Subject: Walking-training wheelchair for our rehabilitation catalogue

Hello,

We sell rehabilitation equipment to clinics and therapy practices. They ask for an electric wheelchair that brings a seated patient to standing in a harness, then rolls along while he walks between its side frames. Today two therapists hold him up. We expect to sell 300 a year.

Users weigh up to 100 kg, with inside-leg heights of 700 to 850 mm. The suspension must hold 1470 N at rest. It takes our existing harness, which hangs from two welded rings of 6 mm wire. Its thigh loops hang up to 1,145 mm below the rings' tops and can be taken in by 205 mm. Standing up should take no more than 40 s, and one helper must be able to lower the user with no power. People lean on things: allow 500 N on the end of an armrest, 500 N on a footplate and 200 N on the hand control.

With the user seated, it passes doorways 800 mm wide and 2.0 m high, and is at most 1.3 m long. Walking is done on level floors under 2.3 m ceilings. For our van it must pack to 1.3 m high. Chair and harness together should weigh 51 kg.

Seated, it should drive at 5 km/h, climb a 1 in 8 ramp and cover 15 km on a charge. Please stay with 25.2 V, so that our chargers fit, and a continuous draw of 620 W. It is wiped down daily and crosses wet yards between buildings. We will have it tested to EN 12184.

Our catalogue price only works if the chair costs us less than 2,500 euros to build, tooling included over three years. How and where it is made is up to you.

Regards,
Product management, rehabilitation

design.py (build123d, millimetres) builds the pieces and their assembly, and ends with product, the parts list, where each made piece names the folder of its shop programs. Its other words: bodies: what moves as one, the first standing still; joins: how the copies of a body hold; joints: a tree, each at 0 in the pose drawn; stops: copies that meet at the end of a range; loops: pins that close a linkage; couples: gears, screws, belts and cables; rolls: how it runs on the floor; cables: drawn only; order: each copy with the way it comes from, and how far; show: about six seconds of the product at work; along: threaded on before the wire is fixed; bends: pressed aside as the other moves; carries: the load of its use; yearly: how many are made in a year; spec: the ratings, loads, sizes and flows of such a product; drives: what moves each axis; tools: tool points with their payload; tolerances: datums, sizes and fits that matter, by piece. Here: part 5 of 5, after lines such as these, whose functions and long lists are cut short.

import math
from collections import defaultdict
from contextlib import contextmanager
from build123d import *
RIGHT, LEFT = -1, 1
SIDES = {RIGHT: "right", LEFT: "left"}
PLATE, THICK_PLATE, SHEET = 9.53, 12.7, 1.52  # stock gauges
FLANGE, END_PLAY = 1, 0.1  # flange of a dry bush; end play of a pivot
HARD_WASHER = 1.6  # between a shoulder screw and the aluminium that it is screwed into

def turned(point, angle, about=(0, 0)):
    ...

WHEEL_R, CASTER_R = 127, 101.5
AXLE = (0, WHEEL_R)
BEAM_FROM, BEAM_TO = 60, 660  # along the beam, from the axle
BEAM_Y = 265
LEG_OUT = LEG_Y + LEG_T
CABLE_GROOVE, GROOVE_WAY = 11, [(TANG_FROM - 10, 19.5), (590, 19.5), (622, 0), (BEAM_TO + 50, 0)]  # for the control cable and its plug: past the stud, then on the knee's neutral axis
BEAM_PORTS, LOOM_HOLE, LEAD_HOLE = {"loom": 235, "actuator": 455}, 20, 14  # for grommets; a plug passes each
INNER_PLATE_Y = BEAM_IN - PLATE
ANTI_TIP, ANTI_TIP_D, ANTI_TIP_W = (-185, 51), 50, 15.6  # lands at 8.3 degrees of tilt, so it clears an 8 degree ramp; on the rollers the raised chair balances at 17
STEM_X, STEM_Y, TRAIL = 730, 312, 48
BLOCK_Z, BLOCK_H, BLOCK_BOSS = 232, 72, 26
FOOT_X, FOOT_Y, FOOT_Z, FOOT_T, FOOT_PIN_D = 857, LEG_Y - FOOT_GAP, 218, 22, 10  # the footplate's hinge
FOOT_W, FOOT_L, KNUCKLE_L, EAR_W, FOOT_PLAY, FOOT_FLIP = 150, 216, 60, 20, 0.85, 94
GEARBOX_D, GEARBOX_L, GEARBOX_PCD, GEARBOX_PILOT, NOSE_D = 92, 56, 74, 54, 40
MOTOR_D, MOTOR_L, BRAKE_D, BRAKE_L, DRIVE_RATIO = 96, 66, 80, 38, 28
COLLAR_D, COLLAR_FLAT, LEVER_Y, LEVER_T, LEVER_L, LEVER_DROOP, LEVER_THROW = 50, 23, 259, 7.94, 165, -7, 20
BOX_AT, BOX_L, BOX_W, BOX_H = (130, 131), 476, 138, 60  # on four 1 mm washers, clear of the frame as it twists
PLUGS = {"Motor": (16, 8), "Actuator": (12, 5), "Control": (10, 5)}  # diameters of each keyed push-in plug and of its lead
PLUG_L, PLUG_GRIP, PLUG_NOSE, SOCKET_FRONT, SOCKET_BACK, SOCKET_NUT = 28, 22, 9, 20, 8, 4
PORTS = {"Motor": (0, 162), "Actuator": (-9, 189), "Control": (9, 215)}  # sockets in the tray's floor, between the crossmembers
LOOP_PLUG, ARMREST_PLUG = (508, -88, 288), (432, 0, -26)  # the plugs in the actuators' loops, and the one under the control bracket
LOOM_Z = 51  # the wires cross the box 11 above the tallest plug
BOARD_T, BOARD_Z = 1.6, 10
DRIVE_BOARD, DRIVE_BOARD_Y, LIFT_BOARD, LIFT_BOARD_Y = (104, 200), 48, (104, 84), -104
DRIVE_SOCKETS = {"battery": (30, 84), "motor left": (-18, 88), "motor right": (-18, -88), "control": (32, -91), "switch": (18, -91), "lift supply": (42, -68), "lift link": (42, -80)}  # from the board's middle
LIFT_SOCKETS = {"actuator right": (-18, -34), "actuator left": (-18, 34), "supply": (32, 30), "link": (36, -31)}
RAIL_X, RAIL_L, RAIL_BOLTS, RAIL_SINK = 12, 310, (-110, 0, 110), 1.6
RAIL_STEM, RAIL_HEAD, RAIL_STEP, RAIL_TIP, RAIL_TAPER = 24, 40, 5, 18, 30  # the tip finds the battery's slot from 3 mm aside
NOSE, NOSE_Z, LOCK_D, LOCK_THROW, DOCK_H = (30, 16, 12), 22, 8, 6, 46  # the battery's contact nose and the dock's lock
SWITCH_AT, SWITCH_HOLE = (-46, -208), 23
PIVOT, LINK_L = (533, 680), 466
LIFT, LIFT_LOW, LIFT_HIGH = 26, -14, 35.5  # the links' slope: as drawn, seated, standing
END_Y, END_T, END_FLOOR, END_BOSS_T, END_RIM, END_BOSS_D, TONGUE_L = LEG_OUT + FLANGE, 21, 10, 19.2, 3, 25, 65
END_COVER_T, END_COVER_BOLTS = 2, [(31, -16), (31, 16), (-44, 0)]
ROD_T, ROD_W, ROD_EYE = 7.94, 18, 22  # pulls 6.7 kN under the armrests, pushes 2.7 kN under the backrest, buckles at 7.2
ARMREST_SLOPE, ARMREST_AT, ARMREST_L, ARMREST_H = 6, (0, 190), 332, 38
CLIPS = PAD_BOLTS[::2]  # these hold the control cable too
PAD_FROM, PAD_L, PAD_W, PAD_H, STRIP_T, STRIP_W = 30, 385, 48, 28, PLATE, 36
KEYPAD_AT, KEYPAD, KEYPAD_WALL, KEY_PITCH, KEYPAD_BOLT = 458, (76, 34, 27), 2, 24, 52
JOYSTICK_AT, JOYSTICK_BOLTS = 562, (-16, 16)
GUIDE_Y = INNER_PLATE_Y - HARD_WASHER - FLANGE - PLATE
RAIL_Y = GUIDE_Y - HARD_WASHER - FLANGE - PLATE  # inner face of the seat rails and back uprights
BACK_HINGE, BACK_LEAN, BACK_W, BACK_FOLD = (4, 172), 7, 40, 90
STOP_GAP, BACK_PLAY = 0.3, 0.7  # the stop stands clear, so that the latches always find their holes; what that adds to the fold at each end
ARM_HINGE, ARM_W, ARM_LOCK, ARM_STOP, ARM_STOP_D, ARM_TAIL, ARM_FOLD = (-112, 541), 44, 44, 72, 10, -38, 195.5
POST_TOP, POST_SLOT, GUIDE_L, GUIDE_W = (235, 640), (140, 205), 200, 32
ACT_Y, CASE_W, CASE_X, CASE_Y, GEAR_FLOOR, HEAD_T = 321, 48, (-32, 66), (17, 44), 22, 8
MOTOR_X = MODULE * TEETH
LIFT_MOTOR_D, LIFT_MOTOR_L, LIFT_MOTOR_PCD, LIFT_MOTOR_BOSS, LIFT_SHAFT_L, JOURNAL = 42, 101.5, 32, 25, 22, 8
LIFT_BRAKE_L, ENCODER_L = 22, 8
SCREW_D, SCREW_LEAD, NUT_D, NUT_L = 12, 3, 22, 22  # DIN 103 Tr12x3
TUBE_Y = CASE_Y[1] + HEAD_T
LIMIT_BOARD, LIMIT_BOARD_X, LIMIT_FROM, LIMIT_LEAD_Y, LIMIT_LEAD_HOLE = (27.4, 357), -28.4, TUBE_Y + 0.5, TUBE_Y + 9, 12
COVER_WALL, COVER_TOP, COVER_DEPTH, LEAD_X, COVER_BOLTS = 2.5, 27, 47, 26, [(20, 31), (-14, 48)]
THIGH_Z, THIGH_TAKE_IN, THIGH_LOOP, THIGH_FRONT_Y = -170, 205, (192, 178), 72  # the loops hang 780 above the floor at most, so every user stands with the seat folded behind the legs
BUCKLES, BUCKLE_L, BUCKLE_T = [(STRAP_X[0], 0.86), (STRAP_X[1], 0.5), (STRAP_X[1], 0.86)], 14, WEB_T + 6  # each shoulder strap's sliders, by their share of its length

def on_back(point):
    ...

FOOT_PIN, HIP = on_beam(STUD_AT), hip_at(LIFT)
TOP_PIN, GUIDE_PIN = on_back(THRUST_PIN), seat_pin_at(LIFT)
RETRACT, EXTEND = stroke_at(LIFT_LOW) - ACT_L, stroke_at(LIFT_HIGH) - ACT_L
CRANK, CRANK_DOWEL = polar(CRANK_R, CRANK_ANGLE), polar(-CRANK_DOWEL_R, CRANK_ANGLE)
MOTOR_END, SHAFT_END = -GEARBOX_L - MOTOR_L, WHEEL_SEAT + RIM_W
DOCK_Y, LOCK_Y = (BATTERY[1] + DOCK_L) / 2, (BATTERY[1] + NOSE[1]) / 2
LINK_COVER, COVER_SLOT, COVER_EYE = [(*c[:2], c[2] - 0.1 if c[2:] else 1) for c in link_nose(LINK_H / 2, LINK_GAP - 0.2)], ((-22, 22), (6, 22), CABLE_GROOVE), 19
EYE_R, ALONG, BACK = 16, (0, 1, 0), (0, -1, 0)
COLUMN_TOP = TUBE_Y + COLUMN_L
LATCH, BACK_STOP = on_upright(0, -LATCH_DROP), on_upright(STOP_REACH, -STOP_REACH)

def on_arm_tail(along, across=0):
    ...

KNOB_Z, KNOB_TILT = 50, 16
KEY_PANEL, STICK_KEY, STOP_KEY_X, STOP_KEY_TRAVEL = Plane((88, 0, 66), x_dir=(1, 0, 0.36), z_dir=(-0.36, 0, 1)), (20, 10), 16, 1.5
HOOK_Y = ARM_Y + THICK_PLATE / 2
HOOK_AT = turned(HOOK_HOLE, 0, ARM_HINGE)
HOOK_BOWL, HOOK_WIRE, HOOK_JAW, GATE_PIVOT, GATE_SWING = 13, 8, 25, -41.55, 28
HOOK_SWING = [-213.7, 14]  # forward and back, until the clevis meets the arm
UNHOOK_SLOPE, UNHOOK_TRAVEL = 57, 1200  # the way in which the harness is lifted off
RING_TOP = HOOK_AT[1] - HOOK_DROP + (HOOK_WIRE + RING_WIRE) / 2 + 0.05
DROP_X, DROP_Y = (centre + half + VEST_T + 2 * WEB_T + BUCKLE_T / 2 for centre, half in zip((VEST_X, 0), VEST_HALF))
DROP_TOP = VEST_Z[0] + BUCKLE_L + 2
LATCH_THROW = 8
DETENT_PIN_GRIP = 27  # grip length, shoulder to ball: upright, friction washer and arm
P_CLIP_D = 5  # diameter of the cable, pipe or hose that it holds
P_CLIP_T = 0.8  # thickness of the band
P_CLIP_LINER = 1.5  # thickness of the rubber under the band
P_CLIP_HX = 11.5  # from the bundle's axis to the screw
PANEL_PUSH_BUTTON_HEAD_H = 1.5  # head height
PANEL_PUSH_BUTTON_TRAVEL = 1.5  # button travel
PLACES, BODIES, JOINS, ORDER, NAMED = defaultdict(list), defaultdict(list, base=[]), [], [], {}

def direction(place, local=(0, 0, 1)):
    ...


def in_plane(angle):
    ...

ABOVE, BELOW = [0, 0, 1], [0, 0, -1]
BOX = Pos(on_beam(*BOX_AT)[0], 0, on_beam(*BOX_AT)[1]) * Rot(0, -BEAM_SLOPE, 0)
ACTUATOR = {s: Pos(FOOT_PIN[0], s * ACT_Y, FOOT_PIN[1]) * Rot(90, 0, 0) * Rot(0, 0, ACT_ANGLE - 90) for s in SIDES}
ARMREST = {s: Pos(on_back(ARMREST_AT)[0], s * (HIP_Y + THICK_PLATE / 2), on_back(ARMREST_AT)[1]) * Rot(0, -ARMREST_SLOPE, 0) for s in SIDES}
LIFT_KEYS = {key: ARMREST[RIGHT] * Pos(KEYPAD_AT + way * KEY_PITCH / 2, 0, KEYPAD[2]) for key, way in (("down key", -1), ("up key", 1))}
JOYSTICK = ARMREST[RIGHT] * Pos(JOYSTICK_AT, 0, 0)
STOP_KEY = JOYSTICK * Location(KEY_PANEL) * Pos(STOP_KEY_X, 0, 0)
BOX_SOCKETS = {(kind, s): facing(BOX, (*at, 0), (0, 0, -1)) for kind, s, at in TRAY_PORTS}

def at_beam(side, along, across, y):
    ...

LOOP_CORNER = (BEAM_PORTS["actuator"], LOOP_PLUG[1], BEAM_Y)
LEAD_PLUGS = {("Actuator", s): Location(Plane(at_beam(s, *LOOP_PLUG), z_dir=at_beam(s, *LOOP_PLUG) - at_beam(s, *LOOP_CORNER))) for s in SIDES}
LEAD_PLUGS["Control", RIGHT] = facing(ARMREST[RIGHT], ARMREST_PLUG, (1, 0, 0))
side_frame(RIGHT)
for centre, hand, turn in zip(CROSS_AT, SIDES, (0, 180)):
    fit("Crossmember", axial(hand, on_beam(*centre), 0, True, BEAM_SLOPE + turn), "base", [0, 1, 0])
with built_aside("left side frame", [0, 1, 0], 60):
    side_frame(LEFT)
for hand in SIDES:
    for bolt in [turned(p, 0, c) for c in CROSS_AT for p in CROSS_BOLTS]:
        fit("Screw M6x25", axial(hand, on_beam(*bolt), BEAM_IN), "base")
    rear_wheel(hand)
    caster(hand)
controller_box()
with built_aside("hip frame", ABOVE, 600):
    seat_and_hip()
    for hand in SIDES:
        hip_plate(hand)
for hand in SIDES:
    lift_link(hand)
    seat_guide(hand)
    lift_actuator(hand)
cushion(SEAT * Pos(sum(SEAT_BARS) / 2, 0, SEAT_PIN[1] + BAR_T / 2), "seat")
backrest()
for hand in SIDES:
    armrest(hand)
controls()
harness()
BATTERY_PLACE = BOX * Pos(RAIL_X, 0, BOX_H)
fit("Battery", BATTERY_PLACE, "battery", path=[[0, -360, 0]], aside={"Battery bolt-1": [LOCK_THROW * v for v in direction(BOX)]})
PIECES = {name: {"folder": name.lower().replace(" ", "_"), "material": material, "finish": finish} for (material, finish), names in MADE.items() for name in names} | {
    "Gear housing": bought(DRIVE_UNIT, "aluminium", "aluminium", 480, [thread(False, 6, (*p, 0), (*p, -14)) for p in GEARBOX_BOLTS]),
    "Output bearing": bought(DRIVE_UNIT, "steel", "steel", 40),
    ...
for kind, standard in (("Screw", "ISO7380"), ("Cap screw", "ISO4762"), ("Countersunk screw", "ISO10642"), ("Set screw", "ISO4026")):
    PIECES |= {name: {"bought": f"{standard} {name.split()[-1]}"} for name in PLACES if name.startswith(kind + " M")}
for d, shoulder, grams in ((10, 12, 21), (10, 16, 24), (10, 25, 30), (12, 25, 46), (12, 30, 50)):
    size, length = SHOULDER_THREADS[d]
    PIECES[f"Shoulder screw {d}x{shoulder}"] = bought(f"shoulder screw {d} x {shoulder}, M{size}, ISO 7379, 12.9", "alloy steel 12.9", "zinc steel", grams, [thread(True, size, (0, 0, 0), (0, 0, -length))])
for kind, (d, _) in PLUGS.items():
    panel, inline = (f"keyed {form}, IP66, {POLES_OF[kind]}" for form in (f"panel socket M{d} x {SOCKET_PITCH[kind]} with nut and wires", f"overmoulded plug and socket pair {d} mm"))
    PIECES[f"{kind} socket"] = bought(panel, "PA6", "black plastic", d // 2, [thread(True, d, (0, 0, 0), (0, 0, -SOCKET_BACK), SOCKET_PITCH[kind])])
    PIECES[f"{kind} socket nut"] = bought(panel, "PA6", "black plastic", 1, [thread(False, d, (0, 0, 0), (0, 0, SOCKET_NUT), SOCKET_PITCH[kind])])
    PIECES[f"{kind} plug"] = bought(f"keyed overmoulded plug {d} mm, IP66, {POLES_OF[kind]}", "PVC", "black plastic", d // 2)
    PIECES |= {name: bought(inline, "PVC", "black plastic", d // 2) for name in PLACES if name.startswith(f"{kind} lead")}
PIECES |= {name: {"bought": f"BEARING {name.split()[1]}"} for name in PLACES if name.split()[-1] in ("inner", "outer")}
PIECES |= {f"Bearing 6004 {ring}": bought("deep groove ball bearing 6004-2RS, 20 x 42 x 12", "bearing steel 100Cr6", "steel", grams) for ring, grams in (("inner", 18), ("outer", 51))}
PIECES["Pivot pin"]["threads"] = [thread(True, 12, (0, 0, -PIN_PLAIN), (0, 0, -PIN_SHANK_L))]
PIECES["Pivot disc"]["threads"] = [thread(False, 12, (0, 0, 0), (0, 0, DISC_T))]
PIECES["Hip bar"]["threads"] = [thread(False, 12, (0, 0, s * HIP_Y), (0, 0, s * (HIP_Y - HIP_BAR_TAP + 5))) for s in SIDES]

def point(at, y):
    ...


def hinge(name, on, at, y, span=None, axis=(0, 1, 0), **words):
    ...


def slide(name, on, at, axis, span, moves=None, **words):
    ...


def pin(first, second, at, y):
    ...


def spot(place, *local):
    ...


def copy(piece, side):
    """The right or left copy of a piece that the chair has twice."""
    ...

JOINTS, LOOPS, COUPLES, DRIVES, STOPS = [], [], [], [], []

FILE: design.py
for s, side in SIDES.items():
    act, link_y, rod_y = ACTUATOR[s], s * (END_Y + END_BOSS_T / 2), s * (END_Y + END_FLOOR + FLANGE + ROD_T / 2)
    along = direction(act, ALONG)
    JOINTS += [
        hinge(f"wheel {side}", "base", AXLE, s * (INNER_PLATE_Y + 15)),
        hinge(f"rotor {side}", "base", AXLE, s * (INNER_PLATE_Y - GEARBOX_L - MOTOR_L / 2)),
        hinge(f"clutch {side}", "base", AXLE, s * (LEVER_Y + LEVER_T / 2), [0, LEVER_THROW], holds_by=[copy("Clutch collar", s), copy("Gear housing", s)]),
        hinge(f"roller {side}", "base", ANTI_TIP, s * (INNER_PLATE_Y - HARD_WASHER - ANTI_TIP_W / 2)),
        hinge(f"fork {side}", "base", (STEM_X, BLOCK_Z + BLOCK_H / 2), s * STEM_Y, axis=ABOVE),
        hinge(f"caster {side}", f"fork {side}", (STEM_X + TRAIL, CASTER_R), s * STEM_Y),
        hinge(f"footplate {side}", "base", (FOOT_X, FOOT_Z), s * FOOT_Y, [0, FOOT_FLIP], (-s, 0, 0), holds_by=[f"Disc spring-{2 + s}", copy("Footplate", s)]),
        hinge(f"link {side}", "base", PIVOT, link_y),
        *([hinge("hip", "link right", HIP, link_y), hinge("seat", "hip", HIP, 0),
           hinge("backrest", "hip", on_back(BACK_HINGE), 0, [-BACK_PLAY, BACK_FOLD + BACK_PLAY], after={"latch right": LATCH_THROW, "latch left": LATCH_THROW}, holds_by=["Latch pin-1", "Hinge block-1"])] if s == RIGHT else []),
        hinge(f"rod {side}", "base", turned(CRANK, 0, PIVOT), rod_y),
        hinge(f"guide {side}", "base", POST_TOP, s * (GUIDE_Y + PLATE / 2)),
        hinge(f"case {side}", "base", FOOT_PIN, s * ACT_Y),
        slide(f"lift {side}", f"case {side}", spot(act, 0, COLUMN_TOP, 0), along, [RETRACT, EXTEND], f"ram {side}"),
        {"name": f"screw {side}", "type": "hinge", "on": f"case {side}", "moves": f"screw {side}", "at": spot(act, 0, TUBE_Y, 0), "axis": along},
        {"name": f"pinion {side}", "type": "hinge", "on": f"case {side}", "moves": f"pinion {side}", "at": spot(act, MOTOR_X, TUBE_Y, 0), "axis": along},
        slide(f"latch {side}", "backrest", point(on_back(LATCH), s * RAIL_Y), (0, -s, 0), [0, LATCH_THROW]),
        slide(f"lock {side}", "backrest", point(on_back(on_arm_tail(ARM_LOCK)), s * (RAIL_Y + THICK_PLATE / 2)), (0, s, 0), [0, DETENT_PIN_GRIP + 10], comes_out=True),
        hinge(f"arm {side}", "backrest", on_back(ARM_HINGE), s * HOOK_Y, [-ARM_FOLD, 0], after={f"lock {side}": DETENT_PIN_GRIP + 9 - THICK_PLATE}, holds_by=[copy("Lock pin", s), copy("Overhead arm", s)]),
        hinge(f"hook {side}", f"arm {side}", on_back(HOOK_AT), s * HOOK_Y, HOOK_SWING, holds_by="load"),
        hinge(f"gate {side}", f"hook {side}", on_back((HOOK_AT[0] + HOOK_BOWL, HOOK_AT[1] + GATE_PIVOT)), s * HOOK_Y, [0, GATE_SWING]),
    ]
    LOOPS += [pin(f"rod {side}", "hip", on_back(CRANK), rod_y), pin(f"ram {side}", "hip", TOP_PIN, s * ACT_Y), pin(f"guide {side}", "seat", GUIDE_PIN, s * (RAIL_Y + PLATE / 2))]
    COUPLES += [
        {"follows": f"rotor {side}", "drive": f"wheel {side}", "ratio": DRIVE_RATIO, "between": [copy("Motor rotor", s), copy("Output shaft", s)], "unit": True},
        {"follows": f"screw {side}", "drive": f"lift {side}", "ratio": -360 / SCREW_LEAD, "between": [copy("Lead screw", s), copy("Lead nut", s)], "unit": True},
        {"follows": f"pinion {side}", "drive": f"screw {side}", "ratio": -1, "between": [NAMED["Spur gear", f"pinion {side}"], NAMED["Spur gear", f"screw {side}"]]},
    ]
    DRIVES += [
        {"joint": f"wheel {side}", "by": [copy("Motor stator", s), copy("Motor rotor", s)], "rated": 17, "peak": 30, "speed": 750, "brake": True},  # 0.68 N m x 28 x 0.9 at 12 A, peak at 21 A; 125 rpm is 6 km/h, and 8 degrees ask 15.4 N m
        # 1.5 N m on Tr12x3 at 2.75 A, peak at the 3.5 A limit; the rated user of 100 kg asks 1000 N. 10 mm/s without load is 15 at the hooks.
        {"joint": f"lift {side}", "by": [copy("Lift motor", s), copy("Lift motor shaft", s)], "rated": 1300, "peak": 1700, "speed": 10, "brake": True},  # the brake holds 2.8 N m at the screw; the harness's 150 kg turn it with 0.67 at most
    ]
    STOPS += [
        {"joint": f"footplate {side}", "at": 0, "between": [copy("Footplate", s), copy("Foot bracket", s)]},
        {"joint": f"arm {side}", "at": 0, "between": [copy("Overhead arm", s), copy("Arm stop pin", s)]},
        {"joint": f"lift {side}", "at": EXTEND, "between": [copy("Piston", s), copy("Overrun stop", s)]},
    ]
LOOPS.append(pin("link left", "hip", HIP, END_Y + END_BOSS_T / 2))
STOPS += [{"joint": "backrest", "at": at, "between": ["Back upright right-1", "Backrest stop pin-1"]} for at in (-BACK_PLAY, BACK_FOLD + BACK_PLAY)]
JOINTS += [
    {"name": "joystick", "type": "ball", "on": "hip", "moves": "knob", "at": spot(JOYSTICK, 0, 0, KNOB_Z), "axis": direction(JOYSTICK), "range": [-KNOB_TILT, KNOB_TILT], "holds_by": ["Joystick knob-1", "Joystick unit-1"]},
    *[slide(key, "hip", spot(place, 0, 0, PANEL_PUSH_BUTTON_HEAD_H), direction(place, (0, 0, -1)), [0, PANEL_PUSH_BUTTON_TRAVEL]) for key, place in LIFT_KEYS.items()],
    slide("stop key", "hip", spot(STOP_KEY, 0, 0, 2), direction(STOP_KEY, (0, 0, -1)), [0, STOP_KEY_TRAVEL]),
    slide("harness", "hook right", point(on_back((HOOK_AT[0], RING_TOP)), -HOOK_Y), in_plane(UNHOOK_SLOPE), [0, UNHOOK_TRAVEL], loose=True, after={f"gate {side}": GATE_SWING for side in SIDES.values()}),  # it hangs in the hooks while the chair lifts, and is unhooked to fold it
    slide("thigh straps", "harness", point(on_back((DROP_X, DROP_TOP)), -THIGH_FRONT_Y), ABOVE, [0, THIGH_TAKE_IN], holds_by=[f"Harness buckle-{2 * len(BUCKLES) + 1}", "Thigh straps-1"]),
    slide("battery", "base", spot(BATTERY_PLACE, 0, 0, RAIL_STEP), (0, -1, 0), [0, 340], comes_out=True, after={"battery bolt": LOCK_THROW}),
    slide("battery bolt", "base", spot(BATTERY_PLACE, 0, LOCK_Y, DOCK_H - 5), direction(BOX), [0, LOCK_THROW], holds_by=["Battery bolt-1", "Battery dock-1"]),
]

# ---------------------------------------------------------------- cables
def lead(d, *runs, finish="black rubber", bend=6):
    """A cable along the corners of each (body, points), which are rounded to bend diameters."""
    corners = [(body, Vector(p)) for body, points in runs for p in points]
    legs = [b[1] - a[1] for a, b in zip(corners, corners[1:])]
    through = [[*corners[0], legs[0]]]
    for k, (body, here) in enumerate(corners[1:-1]):
        before, after = legs[k], legs[k + 1]
        room = min(before.length * (0.48 if k else 0.9), after.length * (0.48 if k < len(legs) - 2 else 0.9))
        reach = min(room, max(3, bend * d * math.tan(math.radians(before.get_angle(after)) / 2)))
        through += [[body, here - before.normalized() * reach, before], [body, here + after.normalized() * reach, after]]
    through.append([*corners[-1], legs[-1]])
    return {"d": d, "finish": finish, "through": [[body, list(at), list(way.normalized())] for body, at, way in through]}


def spots(place, *points):
    return [spot(place, *p) for p in points]


def along_beam(side, *points):
    """Points given as (along, across, y from the middle)."""
    return [at_beam(side, *p) for p in points]


def socket(name, dx=0, dy=0):
    """Down into a socket of the drive or lift board, in the box's frame."""
    x, y = DRIVE_SOCKETS.get(name) or LIFT_SOCKETS[name]
    return (x + dx, y + dy + (DRIVE_BOARD_Y if name in DRIVE_SOCKETS else LIFT_BOARD_Y), BOARD_Z + BOARD_T)


def overhead(*points):
    """Points at the height at which the leads cross the box."""
    return [(*p[:2], LOOM_Z) for p in points]


def into_box(kind, side):
    """Up between the crossmembers into a plug of the box."""
    return spots(BOX_SOCKETS[kind, side], (0, 0, SOCKET_FRONT + PLUG_L + 40), (0, 0, SOCKET_FRONT + PLUG_GRIP))


def actuator_leads(s):
    case, act, pair = f"case {SIDES[s]}", ACTUATOR[s], LEAD_PLUGS["Actuator", s]
    inward = lambda *points: spots(act, *[(x, y, s * z) for x, y, z in points])
    port, loom, d = BEAM_PORTS["actuator"], BEAM_PORTS["loom"], PLUGS["Actuator"][1]
    cap = TUBE_Y + LIFT_MOTOR_L + LIFT_BRAKE_L + ENCODER_L / 2
    loop = lead(d, (case, inward((MOTOR_X + 12, cap, 12), (MOTOR_X + 21, cap, 18.5), (MOTOR_X + 21, 100, 18.5), (MOTOR_X + 14, 60, 30), (MOTOR_X, 4, 30), (LEAD_X, -22, 8), (LEAD_X, -44, 8))))
    loop["through"] += [["base", spot(pair, 0, 0, z), direction(pair, (0, 0, -1))] for z in (PLUG_L, PLUG_GRIP)]
    return [
        loop,
        lead(d, ("base", spots(pair, (0, 0, -PLUG_GRIP)) + along_beam(s, LOOP_CORNER, (port, -4, BEAM_Y), (loom, -3, BEAM_Y + 5), (loom, -3, 205)) + into_box("Actuator", s)), bend=5),
        lead(2.5, (case, inward((MOTOR_X - 12, cap, 12), (22, cap, 19), (22, 92, 19), (-22, 70, 20), (-46, LIMIT_LEAD_Y, 18), (-46, LIMIT_LEAD_Y, 0), (LIMIT_BOARD_X, LIMIT_LEAD_Y, 0)))),
    ]


def motor_lead(s):
    y = INNER_PLATE_Y + MOTOR_END + 13
    return lead(PLUGS["Motor"][1], ("base", along_beam(s, (0, MOTOR_D / 2 - 3, y), (0, 86, y)) + into_box("Motor", s)), bend=3)


def control_leads():
    """From the joystick to its plug; on under the right armrest, round behind the hip, through the link, down the horn and inside the beam."""
    inside, outside, loom = END_Y + END_FLOOR + 6, END_Y + END_T + END_COVER_T + 5, BEAM_PORTS["loom"]
    in_link = lambda *points: [point(turned((-x, COVER_SLOT[0][1]), -LIFT, PIVOT), -y) for x, y in points]
    clipped, pair, d = (-P_CLIP_HX, -ARMREST_H - P_CLIP_D / 2 - P_CLIP_LINER - P_CLIP_T), LEAD_PLUGS["Control", RIGHT], PLUGS["Control"][1]
    groove = [(*p, LEG_OUT - CABLE_GROOVE / 2) for p in [(BEAM_TO + 62, 0), *GROOVE_WAY[-2::-1]]]
    arm = spots(pair, (0, 0, -PLUG_GRIP), (0, 0, -PLUG_L - 12)) + spots(ARMREST[RIGHT], (ARMREST_L + 12, *clipped), (CLIPS[0] - 24, *clipped))
    return [
        lead(d, ("hip", spots(JOYSTICK, (44, 0, 16), (44, 0, ARMREST_PLUG[2])) + spots(pair, (0, 0, PLUG_GRIP)))),
        lead(d, ("hip", arm + [point(on_back(p), -y) for p, y in (((52, 104), LEG_OUT + 5), ((-40, 96), LEG_OUT + 5), ((-110, 110), LEG_OUT + 10))]),
             ("link right", in_link((LINK_L + 125, outside), (LINK_L + 12, outside), (LINK_L - 28, inside), (28, inside), (-12, outside), (-60, outside))),
             ("base", [point((632, 612), -outside + 6)] + along_beam(RIGHT, *groove, (loom + 60, 3, BEAM_Y + 5), (loom, 3, BEAM_Y + 5), (loom, 3, 222))
              + into_box("Control", RIGHT))),
    ]


def box_lead(d, start, end, finish):
    return lead(d, ("base", spots(BOX, start, *overhead(start, end), end)), finish=finish, bend=3)


def pigtail(d, kind, side, name, finish="grey plastic", dx=0, dy=0):
    """From the back of a panel socket to its board."""
    return box_lead(d, (PORTS[kind][0] + dx, side * PORTS[kind][1] + dy, SOCKET_BACK), socket(name, dx, dy), finish)


POLES, PHASES = {-1: "red plastic", 1: "black plastic"}, {-4: "yellow plastic", 0: "green plastic", 4: "blue plastic"}
CABLES = [*control_leads(), pigtail(3, "Control", RIGHT, "control")]
for s, side in SIDES.items():
    CABLES += [motor_lead(s), *[pigtail(3, "Motor", s, f"motor {side}", colour, dx, -2) for dx, colour in PHASES.items()], pigtail(3.5, "Motor", s, f"motor {side}", dy=3)]
    CABLES += [*actuator_leads(s), pigtail(3.5, "Actuator", s, f"actuator {side}")]
for pole, colour in POLES.items():
    CABLES += [
        box_lead(3.6, (RAIL_X + 2.4 * pole, DOCK_Y, BOX_H + 14), socket("battery", 3.6 * pole), colour),
        box_lead(2.4, socket("lift supply", 2 * pole), socket("supply", 2 * pole), colour),
    ]
    for key in SIDES:
        tab, lane = (KEYPAD_AT + key * KEY_PITCH / 2 + 2.5 * pole, 0, KEYPAD[2] - 21), 1.5 * key + 0.7 * pole
        wire = [tab, (tab[0], 6 * pole, tab[2]), (KEYPAD_AT + key, 6 * pole, tab[2] + 2), (KEYPAD_AT + key, lane, tab[2] + 2), (KEYPAD_AT + key, lane, -STRIP_T - 7), (JOYSTICK_AT + 36, lane + 6 * key, -STRIP_T - 7), (JOYSTICK_AT + 36, lane + 6 * key, 10)]
        CABLES.append(lead(1.1, ("hip", spots(ARMREST[RIGHT], *wire)), finish=colour))
for dx, colour in ((-4, "red plastic"), (0, "yellow plastic"), (4, "black plastic")):  # the main switch's supply, load, and its lamp's return
    tab, pad = (SWITCH_AT[0] + dx, SWITCH_AT[1]), socket("switch", dx)
    CABLES.append(lead(1.8, ("base", spots(BOX, (*tab, BOX_H - 17), (*tab, 18), (tab[0], -165, LOOM_Z), *overhead(pad), pad)), finish=colour))
CABLES.append(box_lead(3, socket("lift link"), socket("link"), "grey plastic"))

# Rails. Battery, 25.2 V, 30 A: dock, 2.5 mm2 pair, 30 A fuse and main relay on the drive board; behind the relay lie only the bridges.
# RUN, 25.2 V, 2.3 A: from the battery through a 3 A fuse, the main switch and the joystick's stop key, in series. It feeds the relay's coil, all four brakes
#   and both converters, and precharges the bridges' 2350 uF through 47 ohms and a diode; the controller closes the relay once they stand within 2 V.
#   Either contact thus drops relay, gate drivers and brakes without a controller, and a turning motor can't feed them.
# 12 V, 0.5 A from a step-down converter: gate drivers, comparators. 3.3 V, 0.3 A from a regulator: controllers, current amplifiers, Hall sensors, tilt sensor.
# Each wheel motor (12 A, 21 A peak; both together are held to 30 A): three MOSFET half bridges, each with its own enable; a shunt with amplifier, and a
#   comparator that trips the timer; its brake (0.4 A): a low-side switch with a 12 V gate driver; its three Hall sensors: controller inputs. One 8 mm lead carries all three.
# Each lift motor (2.75 A, 3.5 A peak): a 10 A fuse on the drive board and a MOSFET H-bridge with a shunt on the lift board, which makes its own
#   12 V and 3.3 V; its brake (0.2 A): the same switch; its encoder and both limit switches: controller inputs. One 5 mm lead carries them,
#   and a jumper goes on from the motor to the limit board.
# Tilt sensor, on the lift board: over 3 degrees of slope the lift won't rise, and a raised chair stops, beeps and only comes down. Raised, the chair is held
#   to 2 km/h forward, 1 km/h in reverse and 0.5 m/s2, which leaves 3 degrees to its balance on the rear axle; 8 degree ramps are climbed seated.
# Joystick and lift keys: the keys are wired to the joystick unit, whose 5 mm lead brings the stop key's two wires, ground and the serial line.
product = {
    "name": "Gait-training standing electric wheelchair",
    "yearly": 300,  # a special aid, built in small lots from cut plate
    "pieces": PIECES,
    "bodies": dict(BODIES),
    "joins": JOINS,
    # Before coating, each of these pairs is screwed together in a jig, drilled and reamed for its pins through both pieces, and marked as a set.
    "tolerances": {"together": [["Link tube", "Link end"], ["Hip plate", "Hinge block"], ["Front leg", "Pivot disc"], *[[f"Side beam {side}", "Front leg"] for side in SIDES.values()]]},
    "joints": JOINTS,
    "loops": LOOPS,
    "couples": COUPLES,
    "drives": DRIVES,
    "stops": STOPS,
    "bends": [[f"Switch lever-{k + 1}", f"Piston-{k // 2 + 1}"] for k in range(4)],
    "rolls": {"along": [1, 0, 0], "wheels": [[f"{joint} {side}", copy(piece, s)] for joint, piece in (("wheel", "Rear tyre"), ("caster", "Caster tyre")) for s, side in SIDES.items()]},
    "tools": [{"on": copy("Harness hook", s), "at": point(on_back((HOOK_AT[0], RING_TOP)), s * HOOK_Y), "payload_kg": 50} for s in SIDES],
    "carries": [{"on": ["Harness hook-1", "Harness hook-2"], "newtons": 1470}],
    "cables": CABLES,
    "order": ORDER,
    "show": [
        {"move": {"lift right": RETRACT, "thigh straps": THIGH_TAKE_IN}, "seconds": 1.5},
        {"move": {"roll": 400}, "seconds": 1},
        {"move": {"lift right": EXTEND, "thigh straps": 0}, "seconds": 2},
        {"move": {"footplate right": 90, "footplate left": 90}, "seconds": 0.5},
        {"move": {"roll": 900}, "seconds": 1.5},
    ],
    "spec": {"grams": 51000, "volts": 25.2, "watts": 620, "loads": [
        {"on": "Pad strip-2", "newtons": 500, "way": BELOW, "at": spot(ARMREST[LEFT], ARMREST_L + 50, 0, STRIP_T)},  # half the user leans on an armrest's end
        {"on": "Joystick unit-1", "newtons": 200, "way": BELOW, "at": spot(JOYSTICK, 40, 0, 56)},
        {"on": "Footplate-1", "newtons": 500, "way": BELOW, "at": [FOOT_X, RIGHT * (FOOT_Y - 130), FOOT_Z + FOOT_T / 2]},
    ]},
}
